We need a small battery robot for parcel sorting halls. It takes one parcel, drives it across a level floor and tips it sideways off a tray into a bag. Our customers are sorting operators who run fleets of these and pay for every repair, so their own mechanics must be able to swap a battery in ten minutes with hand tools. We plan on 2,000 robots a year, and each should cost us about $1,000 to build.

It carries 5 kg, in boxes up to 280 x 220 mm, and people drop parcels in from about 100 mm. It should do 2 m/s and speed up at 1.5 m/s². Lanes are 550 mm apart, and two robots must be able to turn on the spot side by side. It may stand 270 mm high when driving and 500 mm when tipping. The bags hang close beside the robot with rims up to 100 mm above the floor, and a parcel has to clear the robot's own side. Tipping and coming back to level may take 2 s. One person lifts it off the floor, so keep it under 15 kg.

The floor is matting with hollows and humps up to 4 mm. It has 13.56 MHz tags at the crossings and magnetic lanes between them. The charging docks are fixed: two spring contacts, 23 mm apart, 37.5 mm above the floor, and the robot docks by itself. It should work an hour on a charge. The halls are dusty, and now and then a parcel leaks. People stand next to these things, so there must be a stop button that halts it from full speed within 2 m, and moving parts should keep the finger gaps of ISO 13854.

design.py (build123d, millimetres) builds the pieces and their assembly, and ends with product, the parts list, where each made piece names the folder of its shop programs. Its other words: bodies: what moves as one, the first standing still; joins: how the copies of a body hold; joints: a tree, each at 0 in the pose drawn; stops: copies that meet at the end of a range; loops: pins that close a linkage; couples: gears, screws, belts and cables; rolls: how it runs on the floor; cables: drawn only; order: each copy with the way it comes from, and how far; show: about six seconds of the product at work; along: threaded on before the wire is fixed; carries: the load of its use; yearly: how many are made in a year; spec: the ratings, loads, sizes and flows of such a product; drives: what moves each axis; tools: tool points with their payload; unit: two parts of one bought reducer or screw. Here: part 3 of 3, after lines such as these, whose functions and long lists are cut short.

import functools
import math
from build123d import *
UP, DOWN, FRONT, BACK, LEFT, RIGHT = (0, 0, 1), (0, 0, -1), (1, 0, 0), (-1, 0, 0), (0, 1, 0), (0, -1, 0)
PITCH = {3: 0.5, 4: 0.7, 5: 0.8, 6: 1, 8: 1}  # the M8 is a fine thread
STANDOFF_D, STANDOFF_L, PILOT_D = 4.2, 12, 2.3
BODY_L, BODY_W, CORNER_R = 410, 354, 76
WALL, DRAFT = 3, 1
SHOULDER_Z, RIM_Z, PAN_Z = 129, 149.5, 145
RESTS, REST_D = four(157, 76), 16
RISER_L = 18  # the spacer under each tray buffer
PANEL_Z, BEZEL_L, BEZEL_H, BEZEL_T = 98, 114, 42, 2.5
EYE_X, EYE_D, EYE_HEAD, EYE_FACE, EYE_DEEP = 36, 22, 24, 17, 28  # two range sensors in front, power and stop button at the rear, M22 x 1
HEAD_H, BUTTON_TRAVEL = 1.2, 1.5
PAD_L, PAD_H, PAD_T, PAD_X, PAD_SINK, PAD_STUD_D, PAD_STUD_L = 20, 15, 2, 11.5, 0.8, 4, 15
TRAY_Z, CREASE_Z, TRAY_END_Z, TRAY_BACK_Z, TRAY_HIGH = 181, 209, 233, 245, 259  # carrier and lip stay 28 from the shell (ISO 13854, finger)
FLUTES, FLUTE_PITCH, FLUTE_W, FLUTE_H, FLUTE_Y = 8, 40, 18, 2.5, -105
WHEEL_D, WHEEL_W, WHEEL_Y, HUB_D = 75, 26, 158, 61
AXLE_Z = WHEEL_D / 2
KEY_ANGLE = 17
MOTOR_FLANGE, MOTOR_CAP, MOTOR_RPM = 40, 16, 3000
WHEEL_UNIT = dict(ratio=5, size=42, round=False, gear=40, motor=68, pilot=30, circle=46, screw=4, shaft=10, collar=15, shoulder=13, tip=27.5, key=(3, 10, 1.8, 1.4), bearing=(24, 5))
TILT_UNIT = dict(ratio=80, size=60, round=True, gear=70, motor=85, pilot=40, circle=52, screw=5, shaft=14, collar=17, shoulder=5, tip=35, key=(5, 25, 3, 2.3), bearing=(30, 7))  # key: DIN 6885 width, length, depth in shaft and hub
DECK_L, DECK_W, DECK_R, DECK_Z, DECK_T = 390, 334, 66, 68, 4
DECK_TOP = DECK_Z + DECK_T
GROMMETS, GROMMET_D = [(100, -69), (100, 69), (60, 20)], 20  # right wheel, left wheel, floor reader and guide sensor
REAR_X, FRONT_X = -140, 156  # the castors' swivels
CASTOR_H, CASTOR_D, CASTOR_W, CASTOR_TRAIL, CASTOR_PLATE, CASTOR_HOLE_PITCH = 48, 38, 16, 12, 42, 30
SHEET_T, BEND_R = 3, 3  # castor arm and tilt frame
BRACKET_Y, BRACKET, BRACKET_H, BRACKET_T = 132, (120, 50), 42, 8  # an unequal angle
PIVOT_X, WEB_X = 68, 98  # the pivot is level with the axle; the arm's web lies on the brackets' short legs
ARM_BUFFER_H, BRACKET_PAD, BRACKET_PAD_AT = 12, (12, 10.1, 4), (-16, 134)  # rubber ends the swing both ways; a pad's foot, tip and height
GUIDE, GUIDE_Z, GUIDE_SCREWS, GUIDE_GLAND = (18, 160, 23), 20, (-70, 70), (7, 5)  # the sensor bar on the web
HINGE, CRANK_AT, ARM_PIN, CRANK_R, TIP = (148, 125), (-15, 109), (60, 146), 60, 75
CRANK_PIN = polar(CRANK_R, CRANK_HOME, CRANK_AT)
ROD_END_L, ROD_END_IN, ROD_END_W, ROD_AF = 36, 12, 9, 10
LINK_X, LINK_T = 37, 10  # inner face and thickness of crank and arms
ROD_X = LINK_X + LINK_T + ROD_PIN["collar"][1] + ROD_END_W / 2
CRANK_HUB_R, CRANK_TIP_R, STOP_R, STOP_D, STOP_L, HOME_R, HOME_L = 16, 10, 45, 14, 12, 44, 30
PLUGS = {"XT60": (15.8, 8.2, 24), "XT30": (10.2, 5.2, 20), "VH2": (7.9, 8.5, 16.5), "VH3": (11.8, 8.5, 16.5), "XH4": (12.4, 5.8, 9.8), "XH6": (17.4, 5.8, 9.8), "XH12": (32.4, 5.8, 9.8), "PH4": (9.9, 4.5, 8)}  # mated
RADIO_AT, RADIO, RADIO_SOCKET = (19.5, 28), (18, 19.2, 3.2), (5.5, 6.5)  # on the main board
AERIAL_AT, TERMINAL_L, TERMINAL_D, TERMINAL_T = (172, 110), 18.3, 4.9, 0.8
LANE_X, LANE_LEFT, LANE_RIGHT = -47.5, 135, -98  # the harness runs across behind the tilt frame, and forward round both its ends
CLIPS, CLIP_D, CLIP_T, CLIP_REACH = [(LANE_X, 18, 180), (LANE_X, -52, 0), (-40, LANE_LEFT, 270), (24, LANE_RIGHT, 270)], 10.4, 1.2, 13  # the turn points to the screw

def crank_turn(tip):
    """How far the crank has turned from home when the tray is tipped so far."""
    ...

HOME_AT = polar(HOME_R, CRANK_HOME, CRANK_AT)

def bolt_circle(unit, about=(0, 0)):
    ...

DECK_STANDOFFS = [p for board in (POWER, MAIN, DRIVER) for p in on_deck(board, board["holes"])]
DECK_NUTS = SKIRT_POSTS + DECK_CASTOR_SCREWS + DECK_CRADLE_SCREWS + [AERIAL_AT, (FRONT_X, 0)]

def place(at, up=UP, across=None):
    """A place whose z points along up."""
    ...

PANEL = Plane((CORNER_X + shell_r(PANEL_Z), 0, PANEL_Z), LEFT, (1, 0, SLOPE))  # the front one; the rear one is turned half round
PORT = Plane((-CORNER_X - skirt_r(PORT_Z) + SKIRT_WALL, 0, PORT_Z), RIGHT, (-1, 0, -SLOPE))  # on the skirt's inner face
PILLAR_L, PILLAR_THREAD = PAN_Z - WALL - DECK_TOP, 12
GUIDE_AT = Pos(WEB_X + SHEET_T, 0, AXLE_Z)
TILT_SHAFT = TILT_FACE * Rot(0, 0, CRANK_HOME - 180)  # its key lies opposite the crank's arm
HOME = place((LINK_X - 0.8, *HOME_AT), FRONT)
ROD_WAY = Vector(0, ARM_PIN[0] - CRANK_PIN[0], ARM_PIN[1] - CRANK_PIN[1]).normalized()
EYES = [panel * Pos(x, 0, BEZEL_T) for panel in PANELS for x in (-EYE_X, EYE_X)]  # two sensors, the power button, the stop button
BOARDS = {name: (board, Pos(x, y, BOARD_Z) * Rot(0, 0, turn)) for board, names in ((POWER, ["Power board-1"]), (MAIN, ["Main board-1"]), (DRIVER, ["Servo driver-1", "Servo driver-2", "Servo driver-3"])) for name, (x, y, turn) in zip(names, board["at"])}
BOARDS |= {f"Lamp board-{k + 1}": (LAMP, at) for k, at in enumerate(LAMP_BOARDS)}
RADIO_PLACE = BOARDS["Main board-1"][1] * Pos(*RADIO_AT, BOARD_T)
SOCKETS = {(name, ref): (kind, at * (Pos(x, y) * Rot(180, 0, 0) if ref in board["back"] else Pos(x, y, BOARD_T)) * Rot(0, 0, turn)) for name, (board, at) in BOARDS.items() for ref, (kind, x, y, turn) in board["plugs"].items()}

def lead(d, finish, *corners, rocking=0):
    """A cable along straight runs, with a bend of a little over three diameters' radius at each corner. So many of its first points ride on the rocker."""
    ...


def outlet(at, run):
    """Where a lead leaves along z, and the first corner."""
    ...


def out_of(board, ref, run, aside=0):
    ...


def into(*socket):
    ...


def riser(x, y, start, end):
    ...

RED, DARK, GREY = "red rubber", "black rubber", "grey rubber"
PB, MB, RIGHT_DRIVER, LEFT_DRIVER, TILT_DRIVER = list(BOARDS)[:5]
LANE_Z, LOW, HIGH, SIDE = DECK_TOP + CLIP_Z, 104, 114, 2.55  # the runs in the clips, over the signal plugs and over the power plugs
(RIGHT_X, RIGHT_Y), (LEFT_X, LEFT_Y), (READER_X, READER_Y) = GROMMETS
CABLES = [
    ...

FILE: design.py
    lead(3.5, GREY, *outlet(GUIDE_AT * place((-GUIDE_GLAND[1], 0, 0), BACK), 10), *riser(READER_X + 3, READER_Y + 3, AXLE_Z, HIGH - 1), *into(MB, "J8", 22), rocking=1),
    lead(3, DARK, *outlet(HOME * place((0, 0, -HOME_L), DOWN), 16), *riser(-10, LANE_RIGHT + 2, HOME_AT[1], LANE_Z + 2), (49, LANE_RIGHT + 2, LANE_Z + 2), (49, -58, LANE_Z + 2), *riser(68, -58, LANE_Z + 2, LOW), *into(MB, "J3", 13)),
    lead(1.2, GREY, (AERIAL_AT[0], AERIAL_AT[1] - 7, DECK_TOP + 6), (AERIAL_AT[0], 58, DECK_TOP + 6), *riser(152, 52, DECK_TOP + 6, LOW - 12), *outlet(RADIO_PLACE * Pos(*RADIO_SOCKET, RADIO[2]), 7)[::-1]),
    # To the shell, each with a loop that lets it rise by 100 before it is unplugged
    lead(4, GREY, *out_of("Lamp board-1", "J1", 14), (168, 54, HIGH), (140, 54, HIGH), *into(MB, "J7", 22)),
    lead(4, GREY, *out_of("Lamp board-2", "J1", 14), (-168, 64, HIGH), (-143, 64, HIGH), (-143, 34, HIGH), *into(PB, "J7", 22)),
    # Range sensors and buttons to the lamp boards
    *[lead(3, DARK, *outlet(eye * place((0, 0, -EYE_DEEP), DOWN), 11), *into(f"Lamp board-{k // 2 + 1}", f"J{k % 2 + 2}", 15)) for k, eye in enumerate(EYES)],
]


# ---------------------------------------------------------------- product

def some(piece, *numbers):
    """Copies of a piece: one number is how many, two are the first and the last."""
    first, last = numbers if len(numbers) == 2 else (1, numbers[0])
    return [f"{piece}-{k}" for k in range(first, last + 1)]


def thread(d, start, end, male=False, pitch=None):
    return {"male": male, "d": d, "pitch": pitch or PITCH[d], "from": list(start), "to": list(end)}


def made(piece, material, finish, **more):
    return {piece: {"folder": piece.lower().replace(" ", "_"), "material": material, "finish": finish, **more}}


def bought(piece, name, material, finish, grams, **more):
    return {piece: {"bought": name, "material": material, "finish": finish, "grams": grams, **more}}


def buffer(piece, height, grams):
    name = f"rubber stop buffer {REST_D} x {height}, hollow, on a steel base with a hole for an M4 screw"
    return bought(piece, name, "rubber", "black rubber", grams) | bought(f"{piece} plate", name, "mild steel", "blackened steel", 2.9)


def gearmotor(role, unit, name, grams):
    face = [thread(unit["screw"], (x, y, 0), (x, y, -11)) for x, y in bolt_circle(unit)]
    end = [thread(unit["screw"], (0, 0, unit["tip"]), (0, 0, unit["tip"] - 2.5 * unit["screw"]))]
    parts = (("motor", "aluminium", "black paint", []), ("encoder", "PA6", "dark grey plastic", []), ("rotor", "steel", "bright steel", []),
             ("gearbox", "steel", "bright steel", face), ("gearbox bearing", "bearing steel", "bright steel", []), ("gearbox output", "steel", "bright steel", end))
    return {f"{role} {part}": {"bought": name, "material": material, "finish": finish, "grams": g, **({"threads": threads} if threads else {})} for (part, material, finish, threads), g in zip(parts, grams)}


def gearmotor_copies(role, k):
    return [f"{role} {part}-{k}" for part in ("gearbox", "motor", "encoder", "rotor", "gearbox output")] + some(f"{role} gearbox bearing", 2 * k - 1, 2 * k)


def put(copies, way=None, travel=40, **more):
    step = {"put": [copies] if isinstance(copies, str) else copies, **more}
    return step | {"from": list(way), "travel": travel} if way else step


def against(way):
    return tuple(-v for v in way)

def connectors(board, back):
    """The copies of the connectors and modules on one side of a board."""
    sockets = [(board, ref) for ref in BOARDS[board][0]["plugs"] if (ref in BOARDS[board][0]["back"]) == back]
    copies = [f"Connector {SOCKETS[socket][0]}-{[s for s in SOCKETS if SOCKETS[s][0] == SOCKETS[socket][0]].index(socket) + 1}" for socket in sockets]
    return copies + ["Radio module-1"] * (board == MB and not back)


def board_steps(board):
    face = tuple(BOARDS[board][1].z_axis.direction)
    sides = [put(connectors(board, back), way, 30) for back, way in ((False, face), (True, against(face))) if connectors(board, back)]
    return {"group": board[:-2].lower() + " " + board[-1], "steps": [put(board), *sides]}


def drive_steps(k, out):
    name = f"drive unit {k}"
    return [{"group": f"wheel {k}", "steps": [put(f"Wheel hub-{k}"), put(f"Tyre-{k}", in_place="poured")]},  # the tread is injected round the hub in its mould
            {"group": f"pivot {k}", "steps": [put(f"Pivot block-{k}"), put(f"Pivot bush-{k}", out, 20), put(f"Pivot dowel-{k}", UP, 20)]},
            {"group": name, "steps": [
                put(f"Motor bracket-{k}"), put(some("Bracket dowel", 2 * k - 1, 2 * k), FRONT, 20), put(f"Pivot pin-{k}", against(out), 60), put(gearmotor_copies("Wheel", k), against(out), 70),
                put(some("Wheel gearbox screw", 4 * k - 3, 4 * k), out, 30), put(f"Wheel key-{k}", (math.cos(math.radians(KEY_ANGLE)), 0, -out[1] * math.sin(math.radians(KEY_ANGLE))), 30),
                put(f"@wheel {k}", out), put(f"Wheel washer-{k}", out, 20), put(f"Wheel screw-{k}", out, 30)]},
            put(f"@{name}", BACK, 30), put(some("Bracket screw", 2 * k - 1, 2 * k), FRONT, 30), put(f"@pivot {k}", against(out), 30)]


def support_steps(k, out):
    return [{"group": f"support {k}", "steps": [put(f"Hinge support-{k}"), put([f"Hinge bearing outer ring-{k}", f"Hinge bearing inner ring-{k}"], out, 20)]}, put(f"@support {k}", out)]


def arm_steps(k, out):
    pin = [put("Rod pin-2", FRONT, 20)] if out == FRONT else []
    return [{"group": f"arm {k}", "steps": [put(f"Hinge arm-{k}"), put(f"Carrier dowel-{k}", UP, 20), *pin]}, put(f"@arm {k}", out, 30), put(f"Arm pin-{k}", UP, 30)]


def rod_end_steps(k, out):
    return [{"group": f"rod end {k}", "steps": [put([f"Rod end-{k}", f"Rod end ball-{k}"]), put(f"Rod nut-{k}", against(out), 20)]}, put(f"@rod end {k}", out)]


def panel_steps(k, eyes):
    out = PANEL_WAYS[k - 1]
    return [put(f"Bezel-{k}", out, 20), put(eyes, out), put(some("Panel nut", 2 * k - 1, 2 * k), against(out)), put(f"Lamp lens-{k}", against(out), 30),
            board_steps(f"Lamp board-{k}"), put(f"@lamp board {k}", against(out), 30), put(some("Lamp screw", 2 * k - 1, 2 * k), against(out), 30)]


def hinge(name, on, at, axis, **more):
    return {"name": name, "type": "hinge", "on": on, "moves": name, "at": list(at), "axis": list(axis), **more}


def button(name, at, way):
    return {"name": name, "type": "slide", "on": "frame", "moves": name, "at": list(at), "axis": list(way), "range": [0, BUTTON_TRAVEL]}


def swing(reach, height, face):
    """The rocker's angle when its face meets a rubber stop of this height, whose far edge is this far from the pivot."""
    rise = DECK_Z - height - AXLE_Z
    return round(math.degrees(math.atan2(rise, reach) - math.asin((face - AXLE_Z) / math.hypot(reach, rise))), 1)


PANEL_WAYS = [tuple(PANEL.z_dir), (-PANEL.z_dir.X, 0, PANEL.z_dir.Z)]
PORT_WAY = tuple(PORT.z_dir)
PATCHED = {  # each of these has a nylon patch on its thread, which locks it against the floor's jolts and the drives' reversals
    "Bracket screw": "ISO4762 M5x12", "Rear castor screw": "ISO4762 M4x30", "Pivot screw": "ISO4762 M5x50", "Sensor screw": "ISO4762 M4x25", "Resistor screw": "ISO4762 M3x8",
    "Reader screw": "ISO4762 M3x8", "Frame screw": "ISO4762 M5x10", "Board screw": "ISO4762 M3x8", "Pillar screw": "ISO4762 M4x12", "Shell screw": "ISO4762 M4x30", "Buffer screw": "ISO4762 M4x10",
    "Wheel gearbox screw": "ISO7380 M4x16", "Wheel screw": "ISO7380 M4x12", "Cradle screw": "ISO7380 M4x8", "Tilt gearbox screw": "ISO7380 M5x12", "Crank screw": "ISO7380 M5x12", "Guard screw": "ISO7380 M4x8",
    "Support screw": "ISO7380 M5x12", "Rod screw": "ISO7380 M3x6", "Carrier screw": "ISO7380 M5x12", "Tray screw": "ISO7380 M4x10", "Clip screw": "ISO7380 M4x8", "Skirt screw": "ISO7380 M4x10"}
STANDARD = {piece: f"{name} with locking patch" for piece, name in PATCHED.items()} | {
    "Deck nut": "CLINCH M4", "Carrier nut": "CLINCH M4", "Frame nut": "CLINCH M5", "Pivot nut": "CLINCH M5", "Standoff": f"STANDOFF M3x{STANDOFF_L}", "Pad stud": f"STUD M4x{PAD_STUD_L}",
    **{f"{piece} dowel": "ISO2338 4x10" for piece in ("Bracket", "Pivot", "Spacer", "Support", "Carrier")}, "Clip washer": "ISO7089 M4", "Bracket pad": "FOOT 12x4",
    "Front castor screw": "ISO4762 M4x12", "Stop screw": "ISO7380 M6x25", "Block screw": "TAPPING 2.9x13", "Lamp screw": "TAPPING 2.9x9.5",
    "Castor nut": "ISO10511 M4", "Terminal nut": "ISO10511 M4", "Stop nut": "ISO7040 M6", "Pad nut": "ISO4032 M4", "Rod nut": "ISO4035 M6", "Switch nut": "ISO4035 M8x1"}
PLATED = ("Wheel screw", "Tray screw", "Carrier screw", "Skirt screw")
CASTOR, ROD_END = "swivel castor, top plate 42 x 42, 38 x 16 polyurethane, 25 kg", "rod end M6, male, right-hand, bore 6, 6 kN"
BEARING = "spherical plain bearing GE12C, 12 x 22 x 10, PTFE-lined, 18 kN"
POWER_BUTTON, STOP_BUTTON = "latching push switch M22 with lead, 36 V 5 A", "latching stop switch M22 with lead, normally closed, 36 V 5 A"
JST_AMPS = {"VH": 10, "XH": 3, "PH": 2}
EYE_THREAD = [thread(EYE_D, (0, 0, 0), (0, 0, -16), True, 1)]
STROKE = round(crank_turn(TIP), 1)
SWING = [-swing(FRONT_X + REST_D / 2 - PIVOT_X, ARM_BUFFER_H, CASTOR_H + SHEET_T), swing(PIVOT_X - BRACKET_PAD_AT[0] + BRACKET_PAD[1] / 2, BRACKET_PAD[2], AXLE_Z + BRACKET_H / 2)]
WHITE, BLACK, ANODISED = "#f2f3f7 plastic", "black plastic", "anodised aluminium"

product = {
    "name": "Tilt-tray parcel sorting robot",
    "yearly": 2000,
    "pieces": {
        **made("Shell", "ABS", WHITE), **made("Skirt", "ABS", BLACK), **made("Tray", "ABS", WHITE), **made("Bezel", "ABS", WHITE),
        **made("Lamp lens", "PC", "#35e08a plastic"), **made("Status window", "acrylic", "#1fa85a plastic"),
        **made("Charge block", "PA6-GF30 V0", BLACK), **made("Charge pad", "brass C260", "nickel"),
        **made("Deck", "aluminium 5052-H32", ANODISED), **made("Motor bracket", "aluminium 6061-T6", ANODISED),
        **made("Wheel hub", "aluminium 6061-T6", "aluminium"), **made("Tyre", "TPU", "#d9662e plastic"),
        **made("Castor arm", "structural steel S355", "zinc steel"), **made("Pivot block", "aluminium 6061-T6", "aluminium"), **made("Pivot pin", "stainless steel 303", "stainless steel"),
        **made("Castor spacer", "aluminium 6061-T6", "aluminium"), **made("Wheel guard", "ABS", BLACK),
        **made("Battery cradle", "aluminium 5052-H32", "aluminium"), **made("Tilt frame", "structural steel S355", "zinc steel"),
        **made("Hinge support", "aluminium 6061-T6", "aluminium"), **made("Hinge shaft", "stainless steel 420", "stainless steel"), **made("Hinge arm", "aluminium 6061-T6", ANODISED),
        **made("Crank", "steel C45", "blackened steel"), **made("Rod pin", "alloy steel 42CrMo4", "blackened steel"),
        **made("Push rod", "free-cutting steel 11SMnPb30", "blackened steel"), **made("Carrier", "aluminium 5052-H32", ANODISED),
        **made("Power board", "FR4", "green"), **made("Main board", "FR4", "green"), **made("Servo driver", "FR4", "green"), **made("Lamp board", "FR4", "green"),
        **gearmotor("Wheel", WHEEL_UNIT, "brushless servo motor 24 V 60 W 3000 rpm with 14-bit encoder and planetary gearbox 42 mm 5:1, 0.9 N m", (270, 35, 85, 195, 7, 98)),
        **gearmotor("Tilt", TILT_UNIT, "brushless servo motor 24 V 100 W 3000 rpm with 14-bit encoder and planetary gearbox 60 mm 80:1, 20 N m", (360, 35, 120, 560, 17, 392)),
        **bought("Wheel key", "parallel key DIN6885 A 3 x 3 x 10, steel C45", "steel C45", "bright steel", 0.7),
        **bought("Crank key", "parallel key DIN6885 A 5 x 5 x 25, steel C45", "steel C45", "bright steel", 4.7),
        **bought("Wheel washer", "shaft end washer 25 x 4.3 x 3, steel C45", "steel C45", "zinc steel", 11.2),
        **bought("Crank washer", "shaft end washer 20 x 5.3 x 3, steel C45", "steel C45", "zinc steel", 6.9),
        **bought("Pivot bush", "flanged composite bush 8 x 10 x 9.5, flange 15", "mild steel strip with sintered bronze and PTFE lining", "tin-plated steel", 2.75),
        **buffer("Arm buffer", ARM_BUFFER_H, 1.8),
        **bought("Castor plate", CASTOR, "zinc steel", "zinc steel", 40), **bought("Castor fork", CASTOR, "zinc steel", "zinc steel", 30), **bought("Castor wheel", CASTOR, "polyurethane", "dark grey plastic", 18),
        **bought("Crank stop", "steel spacer sleeve 14 x 6.2 x 12", "steel C45", "zinc steel", 11.7),
        **bought("Hinge spacer", "steel spacer sleeve 16 x 12.2 x 7", "mild steel", "zinc steel", 4.6),
        **bought("Hinge bearing outer ring", BEARING, "bearing steel", "bright steel", 7.5), **bought("Hinge bearing inner ring", BEARING, "bearing steel", "chrome", 9),
        **bought("Arm pin", "slotted spring pin ISO 8752 4 x 24, heavy duty, 11.24 kN", "spring steel", "oiled spring steel", 1.4),
        **bought("Rod washer", "large or penny washer ISO7093 M3, 9 x 0.8, zinc steel", "mild steel", "zinc steel", 0.35),
        **bought("Rod end", ROD_END, "zinc steel", "zinc steel", 13.6, threads=[thread(6, (0, 0, -ROD_END_L), (0, 0, -14), True)]), **bought("Rod end ball", ROD_END, "bearing steel", "chrome", 5.4),
        **bought("Pillar", "hexagon standoff M4 x 70, female-female, 7 across flats, brass", "brass", "nickel", 22, threads=[thread(4, (0, 0, 0), (0, 0, PILLAR_THREAD)), thread(4, (0, 0, PILLAR_L), (0, 0, PILLAR_L - PILLAR_THREAD))]),
        **buffer("Tray buffer", TRAY_Z - PAN_Z - RISER_L, 2.9),
        **bought("Buffer riser", "aluminium spacer sleeve 16 x 4.3 x 18", "aluminium", "aluminium", 9.1),
        **bought("Grommet", "nylon snap bushing for a 20 mm hole in a 4 mm panel, bore 18", "pa6", BLACK, 0.8, flexible=True),
        **bought("Pan plug", "hole plug 10 mm, domed head 13, panel 0.8 to 3.2", "pa6", WHITE, 0.4, flexible=True),
        **bought("Service plug", "hole plug 50 mm, domed head 56, panel 0.8 to 3.2", "pa6", BLACK, 6, flexible=True),
        **bought("Cable clip", "nylon harness clamp for a 10 mm bundle, M4 foot", "pa6", BLACK, 0.9, flexible=True),
        **bought("Lead clip", "self-adhesive nylon locking cable clip for a 5 mm bundle, base 16 x 16", "pa6", BLACK, 0.7),
        **bought("Battery", "lithium iron phosphate battery pack 25.6 V 6 Ah 20 A, with protection board (BMS) and thermistor", "PVC", "#2a62b8 plastic", 1600),
        **bought("Battery foam", "self-adhesive soft polyurethane foam pad 60 x 240 x 6", "foam", "black rubber", 6),
        **bought("Floor reader", "RFID floor tag reader 13.56 MHz, range 50, serial, 12 V 1 W", "PBT", BLACK, 60),
        **bought("Guide sensor", "magnetic guide sensor bar, 16 points, range 30, serial, 12 V 1 W", "aluminium", "black paint", 110),
        **bought("Brake resistor", "wirewound brake resistor in aluminium case with lead, 2.2 ohm 25 W", "aluminium", "anodised aluminium", 16),
        **bought("Home switch", "inductive proximity sensor M8 x 1, 2 mm range, flush, NPN, 12 V", "stainless steel", "stainless steel", 10, threads=[thread(8, (0, 0, 0), (0, 0, -26), True)]),
        **bought("Radio module", "ESP32-WROOM-32U radio module with coaxial socket, 3.3 V 1 W", "FR4", "tin", 2.3),
        **bought("Aerial", "stub aerial 2.4 GHz with patch-locked M4 stud and coaxial lead", "TPE", BLACK, 9, threads=[thread(4, (0, 0, 0), (0, 0, -6), True)]),
        **bought("Range sensor", "ultrasonic range sensor M22 x 1, 5 V, 2 m", "PBT", "dark grey plastic", 18, threads=EYE_THREAD),
        **bought("Stop button", STOP_BUTTON, "PA6", BLACK, 21, threads=EYE_THREAD), **bought("Stop button cap", STOP_BUTTON, "PA6", BLACK, 2),
        **bought("Panel nut", "panel nut M22 x 1, 25 across flats", "brass", "nickel", 4, threads=[thread(EYE_D, (0, 0, 0), (0, 0, 3), pitch=1)]),
        **bought("Power button", POWER_BUTTON, "PA6", "dark grey plastic", 21, threads=EYE_THREAD), **bought("Power button cap", POWER_BUTTON, "PA6", "grey plastic", 2),
        **bought("Ring terminal", "insulated ring tongue for an M4 stud and 1.5 mm2 wire, 27 A", "copper", "tin", 0.8),
        **bought("Connector XT60", "XT60 connector, plug and board socket, 30 A", "PA6", "yellow plastic", 7),
        **bought("Connector XT30", "XT30 connector, plug and board socket, 15 A", "PA6", "yellow plastic", 2),
        **{f"Connector {kind}": {"bought": f"JST {kind[:2]} connector, {kind[2:]} ways, keyed plug and board socket, {JST_AMPS[kind[:2]]} A", "material": "PA6", "finish": "white plastic", "grams": round(math.prod(size) / 900, 1)} for kind, size in PLUGS.items() if kind[:2] != "XT"},
        **{piece: {"bought": name, **({"finish": "zinc steel"} if piece in PLATED else {})} for piece, name in STANDARD.items()},
    },
    "bodies": {
        "frame": [],
        **{f"{side} wheel": [f"{piece}-{k}" for piece in ("Wheel gearbox output", "Wheel key", "Wheel hub", "Tyre", "Wheel washer", "Wheel screw")] for k, side in ((1, "right"), (2, "left"))},
        "right rotor": ["Wheel rotor-1"], "left rotor": ["Wheel rotor-2"], "tilt rotor": ["Tilt rotor-1"],
        "tilt crank": [f"{piece}-1" for piece in ("Tilt gearbox output", "Crank key", "Crank", "Crank washer", "Crank screw", "Rod pin", "Rod end ball", "Rod washer", "Rod screw")],
        "tilt rod": ["Push rod-1", *some("Rod end", 2), *some("Rod nut", 2)],
        "tray": ["Tray-1", "Carrier-1", "Hinge shaft-1", "Hinge spacer-1", "Rod pin-2", "Rod end ball-2", "Rod washer-2", "Rod screw-2", *[c for piece in ("Tray screw", "Carrier nut", "Carrier screw") for c in some(piece, 4)],
                 *[c for piece in ("Hinge arm", "Arm pin", "Carrier dowel", "Hinge bearing inner ring") for c in some(piece, 2)]],
        "castor arm": ["Castor arm-1", "Castor plate-2", "Guide sensor-1", *some("Wheel gearbox screw", 8),
                       *[c for piece in ("Front castor screw", "Castor nut", "Bracket dowel", "Bracket screw", "Wheel gearbox bearing") for c in some(piece, 4)],
                       *[c for piece in ("Motor bracket", "Pivot pin", "Wheel gearbox", "Wheel motor", "Wheel encoder", "Sensor screw") for c in some(piece, 2)]],
        "rear swivel": ["Castor fork-1"], "rear castor": ["Castor wheel-1"], "front swivel": ["Castor fork-2"], "front castor": ["Castor wheel-2"],
        "power button": ["Power button cap-1"], "stop button": ["Stop button cap-1"],
    },
    "joins": [
        *[[c, "Deck-1", "press"] for c in [*some("Deck nut", len(DECK_NUTS)), *some("Frame nut", 4), *some("Pivot nut", 4), *some("Standoff", len(DECK_STANDOFFS))]],
        *[[c, "Carrier-1", "press"] for c in some("Carrier nut", 4)],
        *[[f"{pin}-{2 * k - j}", f"{piece}-{k}", "press"] for pin, piece in (("Bracket dowel", "Motor bracket"), ("Support dowel", "Hinge support")) for k in (1, 2) for j in (0, 1)],
        *[[f"{a}-{k}", f"{b}-{k}", "press"] for k in (1, 2) for a, b in (
            ("Pad stud", "Charge pad"), ("Hinge bearing outer ring", "Hinge support"), ("Pivot pin", "Motor bracket"), ("Pivot bush", "Pivot block"), ("Pivot dowel", "Pivot block"), ("Carrier dowel", "Hinge arm"), ("Arm pin", "Hinge arm"))],
        *[[c, host, "press"] for piece, host in (("Arm pin", "Hinge shaft-1"), ("Spacer dowel", "Castor spacer-1")) for c in some(piece, 2)],
        ["Rod pin-1", "Crank-1", "press"], ["Rod pin-2", "Hinge arm-2", "press"],
        *[[f"Tyre-{k}", f"Wheel hub-{k}", "overmould"] for k in (1, 2)],
        *[[c, board, "solder"] for board in BOARDS for back in (False, True) for c in connectors(board, back)],  # only the sockets are soldered; the plugs pull out
        *[[c, "Deck-1", "snap"] for c in some("Grommet", len(GROMMETS))], ["Pan plug-1", "Shell-1", "snap"], ["Service plug-1", "Skirt-1", "snap"],
        ["Status window-1", "Shell-1", "glue"], ["Battery foam-1", "Battery-1", "glue"], ["Lead clip-1", "Skirt-1", "glue"], *[[c, "Deck-1", "glue"] for c in some("Bracket pad", 2)],
        *[[f"{piece}-{k}", f"{piece} plate-{k}", "glue"] for piece, count in (("Arm buffer", 1), ("Tray buffer", len(RESTS))) for k in range(1, count + 1)],  # bonded as sold
        # A pad's stud is clinched: its ribbed head lies flush in the pad's face
        # The nuts of sensors and buttons are secured with a dab of locking varnish
    ],
    "joints": [
        hinge("castor arm", "frame", (PIVOT_X, 0, AXLE_Z), LEFT, range=SWING),  # the rocker, which the floor's hollows and bumps move
        *[hinge(f"{side} {part}", "castor arm", (0, y, AXLE_Z), LEFT) for side, y in (("right", -WHEEL_Y), ("left", WHEEL_Y)) for part in ("wheel", "rotor")],
        hinge("tilt crank", "frame", (LINK_X, *CRANK_AT), BACK, range=[0, STROKE]),
        hinge("tilt rotor", "frame", (0, *CRANK_AT), BACK),
        hinge("tilt rod", "tilt crank", (ROD_X, *CRANK_PIN), BACK),  # both rod ends are balls, which take up misalignment
        hinge("tray", "frame", (0, *HINGE), BACK, range=[0, TIP]),
        hinge("rear swivel", "frame", (REAR_X, 0, CASTOR_H), UP), hinge("rear castor", "rear swivel", (REAR_X - CASTOR_TRAIL, 0, CASTOR_D / 2), LEFT),
        hinge("front swivel", "castor arm", (FRONT_X, 0, CASTOR_H), UP), hinge("front castor", "front swivel", (FRONT_X - CASTOR_TRAIL, 0, CASTOR_D / 2), LEFT),
        button("power button", EYES[2].position, against(PANEL_WAYS[1])), button("stop button", EYES[3].position, against(PANEL_WAYS[1])),
    ],
    "loops": [{"between": ["tilt rod", "tray"], "at": [ROD_X, *ARM_PIN], "axis": list(BACK)}],
    "stops": [{"joint": "tray", "at": 0, "between": ["Tray-1", "Tray buffer-1"]}, {"joint": "castor arm", "at": SWING[0], "between": ["Castor arm-1", "Arm buffer-1"]}, {"joint": "castor arm", "at": SWING[1], "between": ["Motor bracket-1", "Bracket pad-1"]}],
    "couples": [
        *[{"follows": f"{side} rotor", "drive": f"{side} wheel", "ratio": WHEEL_UNIT["ratio"], "between": [f"Wheel rotor-{k}", f"Wheel gearbox output-{k}"], "unit": True} for k, side in ((1, "right"), (2, "left"))],
        {"follows": "tilt rotor", "drive": "tilt crank", "ratio": TILT_UNIT["ratio"], "between": ["Tilt rotor-1", "Tilt gearbox output-1"], "unit": True},
    ],
    "drives": [  # 0.19 N m x 5 x 0.95 at each wheel, 0.32 N m x 80 x 0.8 at the crank; the drivers' limit of 8 A sets the peaks
        # The tilt has this torque only to lift. Toward home, where the tray's weight helps, its driver's current loop is held to 0.75 A, or 3 N m,
        # over the current that the gearmotor's own drag and inertia take, which is taught with home:
        # 43 N at the crank's tip and 31 N at the tray's back. If the crank then lags by 3 degrees, it runs back up and the robot reports a jam.
        *[{"joint": f"{side} wheel", "by": [f"Wheel motor-{k}", f"Wheel rotor-{k}"], "rated": 0.9, "peak": 2.4, "speed": MOTOR_RPM * 6 / WHEEL_UNIT["ratio"], "brake": False} for k, side in ((1, "right"), (2, "left"))],
        {"joint": "tilt crank", "by": ["Tilt motor-1", "Tilt rotor-1"], "rated": 20, "peak": 32, "speed": MOTOR_RPM * 6 / TILT_UNIT["ratio"], "brake": False},
    ],
    "tools": [{"on": "Tray-1", "at": [0, 0, TRAY_Z + WALL + FLUTE_H], "payload_kg": 5}],
    "carries": [{"on": ["Tray-1"], "newtons": 49}],
    "rolls": {"along": list(FRONT), "wheels": [["right wheel", "Tyre-1"], ["left wheel", "Tyre-2"], ["rear castor", "Castor wheel-1"], ["front castor", "Castor wheel-2"]]},
    # Rails: 25.6 V from the pack (20 A, behind its protection board) through a 15 A fuse and a shunt that counts its charge. Two 16 A relays in series pass it
    #   to the three drivers (3 A rated and 8 A peak for each wheel, 5 A and 8 A for the tilt, which works at a standstill). The pads feed the pack (6 A)
    #   through a 10 A fuse and an ideal diode: they are never live, and a flat or switched-off robot charges. Behind a 2 A fuse, the power button starts
    #   the 12 V 1 A converter (reader, guide sensor, home switch) and the 5 V 1 A one (main and lamp boards, radio, range sensors).
    # Right, left and tilt motor: Servo driver-1, -2 and -3, by a phase lead of 3 x 1 mm2 to J2. Each encoder: the same driver, 6 cores to J3.
    #   Each driver has its supply lead of 2 x 1 mm2 from the power board (J4, J3, J5), and its CAN lead from the main board (J5, J4, J6).
    # Brake resistor: power board J8. A chopper holds the drives' bus under 31 V with it; when the relays drop, a break contact lays it across the bus,
    #   and the motors brake through the bridges' diodes, without any supply: from 2 m/s in 1.5 m. There is no holding brake and no fan.
    # Floor reader: main board J2. Guide sensor: main board J8. Home switch: main board J3. Aerial: coaxial lead to the radio module.
    # Front range sensors and lamp: Lamp board-1, to main board J7. Power button, stop button and rear lamp: Lamp board-2 (J2, J3), to power board J7.
    # Stop button: it feeds the coils of both relays, so that it cuts and brakes all three drives, and the main board reads it by the link.
    #   Letting it out starts nothing: only a new drive command closes K2 and charges the drivers' 880 uF through 10 ohm, and K1 waits until they
    #   have 85% of the pack's voltage. The main board reads the point between the relays, and gives no such command if K1 has stuck.
    # Link, power board J6 to main board J1, 12 cores: the shunt's amplifier takes its supply and its zero from the controller's 3.3 V, on a return of its own.
    "cables": CABLES,
    "order": [
        put("Deck-1"), put([*some("Deck nut", len(DECK_NUTS)), *some("Pivot nut", 4)], UP, 15), put([*some("Frame nut", 4), *some("Standoff", len(DECK_STANDOFFS))], DOWN, 20), put(some("Grommet", len(GROMMETS)), UP, 20),
        put(some("Pillar", 4), UP, 20), put(some("Pillar screw", 4), DOWN, 30), put(some("Wheel guard", 2), UP, 20), put(some("Guard screw", 4), UP, 30),
        put("Brake resistor-1", UP, 20), put(some("Resistor screw", 2), UP, 30),
        put("Floor reader-1", DOWN), put(some("Reader screw", 4), DOWN, 60), put(some("Bracket pad", 2), DOWN, 20),
        put(["Arm buffer-1", "Arm buffer plate-1"], DOWN, 20), put("Buffer screw-1", DOWN, 30),
        {"group": "castor block", "steps": [put("Castor spacer-1"), put(some("Spacer dowel", 2), UP, 20)]}, put("@castor block", DOWN, 30),
        put(["Castor plate-1", "Castor fork-1", "Castor wheel-1"], DOWN, 60), put(some("Rear castor screw", 4), DOWN, 80),
        {"group": "rocker", "steps": [
            put("Castor arm-1"), put("Guide sensor-1", FRONT, 100), put(some("Sensor screw", 2), FRONT),
            put(["Castor plate-2", "Castor fork-2", "Castor wheel-2"], DOWN), put(some("Front castor screw", 4), DOWN, 60), put(some("Castor nut", 4), UP, 20),
            *drive_steps(1, RIGHT), *drive_steps(2, LEFT)]},
        put("@rocker", DOWN, 90), put(some("Pivot screw", 4), DOWN, 70),
        *[put(some(piece, len(CLIPS)), UP, 30) for piece in ("Cable clip", "Clip washer", "Clip screw")],
        {"group": "tilt unit", "steps": [
            put("Tilt frame-1"), put(some("Crank stop", 2), FRONT, 20), put(some("Stop screw", 2), FRONT, 30), put(some("Stop nut", 2), BACK, 20),
            put("Home switch-1", FRONT), put("Switch nut-1", BACK), put("Switch nut-2", FRONT),
            {"group": "hinge", "steps": [put("Hinge shaft-1"), *support_steps(1, BACK), *support_steps(2, FRONT)]}, put("@hinge", UP),
            *[put(some(piece, 2 * k - 1, 2 * k), out, 20) for piece in ("Support dowel", "Support screw") for k, out in ((1, BACK), (2, FRONT))],
            {"group": "tilt drive", "steps": [put(gearmotor_copies("Tilt", 1)), put("Crank key-1", tuple(TILT_SHAFT.x_axis.direction), 15)]}, put("@tilt drive", BACK, 100), put(some("Tilt gearbox screw", 4), FRONT),
            {"group": "crank", "steps": [put("Crank-1"), put("Rod pin-1", FRONT, 20)]}, put("@crank", FRONT), put("Crank washer-1", FRONT, 20), put("Crank screw-1", FRONT, 30),
            put("Hinge spacer-1", FRONT, 30), *arm_steps(1, BACK), *arm_steps(2, FRONT),
            {"group": "rod", "steps": [put("Push rod-1"), *rod_end_steps(1, against(ROD_WAY)), *rod_end_steps(2, tuple(ROD_WAY))]},
            put("@rod", FRONT, 30), *[{"group": f"rod screw {k}", "steps": [put(f"Rod screw-{k}"), put(f"Rod washer-{k}", BACK, 10)]} for k in (1, 2)], put(["@rod screw 1", "@rod screw 2"], FRONT, 20)]},
        put("@tilt unit", UP, 100), put(some("Frame screw", 4), UP, 80),
        *[board_steps(board) for board in list(BOARDS)[:5]], put([f"@{board[:-2].lower()} {board[-1]}" for board in list(BOARDS)[:5]], UP, 90), put(some("Board screw", len(DECK_STANDOFFS)), UP, 90),
        put("Aerial-1", UP),
        {"group": "battery", "steps": [put("Battery cradle-1"), put("Battery-1", UP, 60), put("Battery foam-1", UP, 20)]}, put("@battery", DOWN, 80), put(some("Cradle screw", 4), DOWN, 70),
        {"group": "skirt", "steps": [
            put("Skirt-1"),
            {"group": "charging socket", "steps": [
                put("Charge block-1"), *[{"group": f"pad {k}", "steps": [put(f"Charge pad-{k}"), put(f"Pad stud-{k}", PORT_WAY, 20)]} for k in (1, 2)],
                put(["@pad 1", "@pad 2"], PORT_WAY, 30), *[put(some(piece, 2), against(PORT_WAY), 20) for piece in ("Pad nut", "Ring terminal", "Terminal nut")]]},
            put("@charging socket", path=[[10, 0, 0], [0, 0, 80]]), put(some("Block screw", 4), PORT_WAY, 30), put("Lead clip-1", against(PORT_WAY), 20), put("Service plug-1", DOWN, 20)]},
        put("@skirt", DOWN, 100), put(some("Skirt screw", 4), DOWN, 70),
        {"group": "shell", "steps": [
            put("Shell-1"), put(["Status window-1", "Pan plug-1"], UP, 20),
            *panel_steps(1, some("Range sensor", 2)), *panel_steps(2, ["Power button-1", "Power button cap-1", "Stop button-1", "Stop button cap-1"])]},
        put("@shell", UP, 160), put(some("Buffer riser", 4), UP, 30), *[put([f"Tray buffer-{k}", f"Tray buffer plate-{k}"], UP, 30) for k in (1, 2, 3, 4)],
        put(some("Shell screw", 4), UP, 40),  # they hold buffers and shell on the pillars, with 0.3 N m over the patch's drag
        {"group": "carrier", "steps": [put("Carrier-1"), put(some("Carrier nut", 4), DOWN, 15)]}, put("@carrier", UP), put(some("Carrier screw", 4), UP, 30),
        put("Tray-1", UP, 60), put(some("Tray screw", 4), UP, 30),
    ],
    "show": [{"light": True, "seconds": 0.3}, {"move": {"roll": 500}, "seconds": 1.6}, {"move": {"tilt crank": STROKE}, "seconds": 1.2}, {"move": {"tilt crank": 0}, "seconds": 1.2}, {"move": {"roll": 0}, "seconds": 1.6}],
    "spec": {
        "size": [round(2 * (PANEL.origin.X + BEZEL_T + HEAD_H)), BODY_W, TRAY_HIGH], "volts": 25.6, "watts": 220,
        "grams": 12000,
        "work": [{"drive": "tilt crank", "by": "motor", "out": "tray", "travel": TIP, "newtons": 9000, "rated": 20000}],
        "loads": [{"joint": "tray", "newton_metres": 16}],  # a parcel of 5 kg against the tray's back, speeding up
    },
}
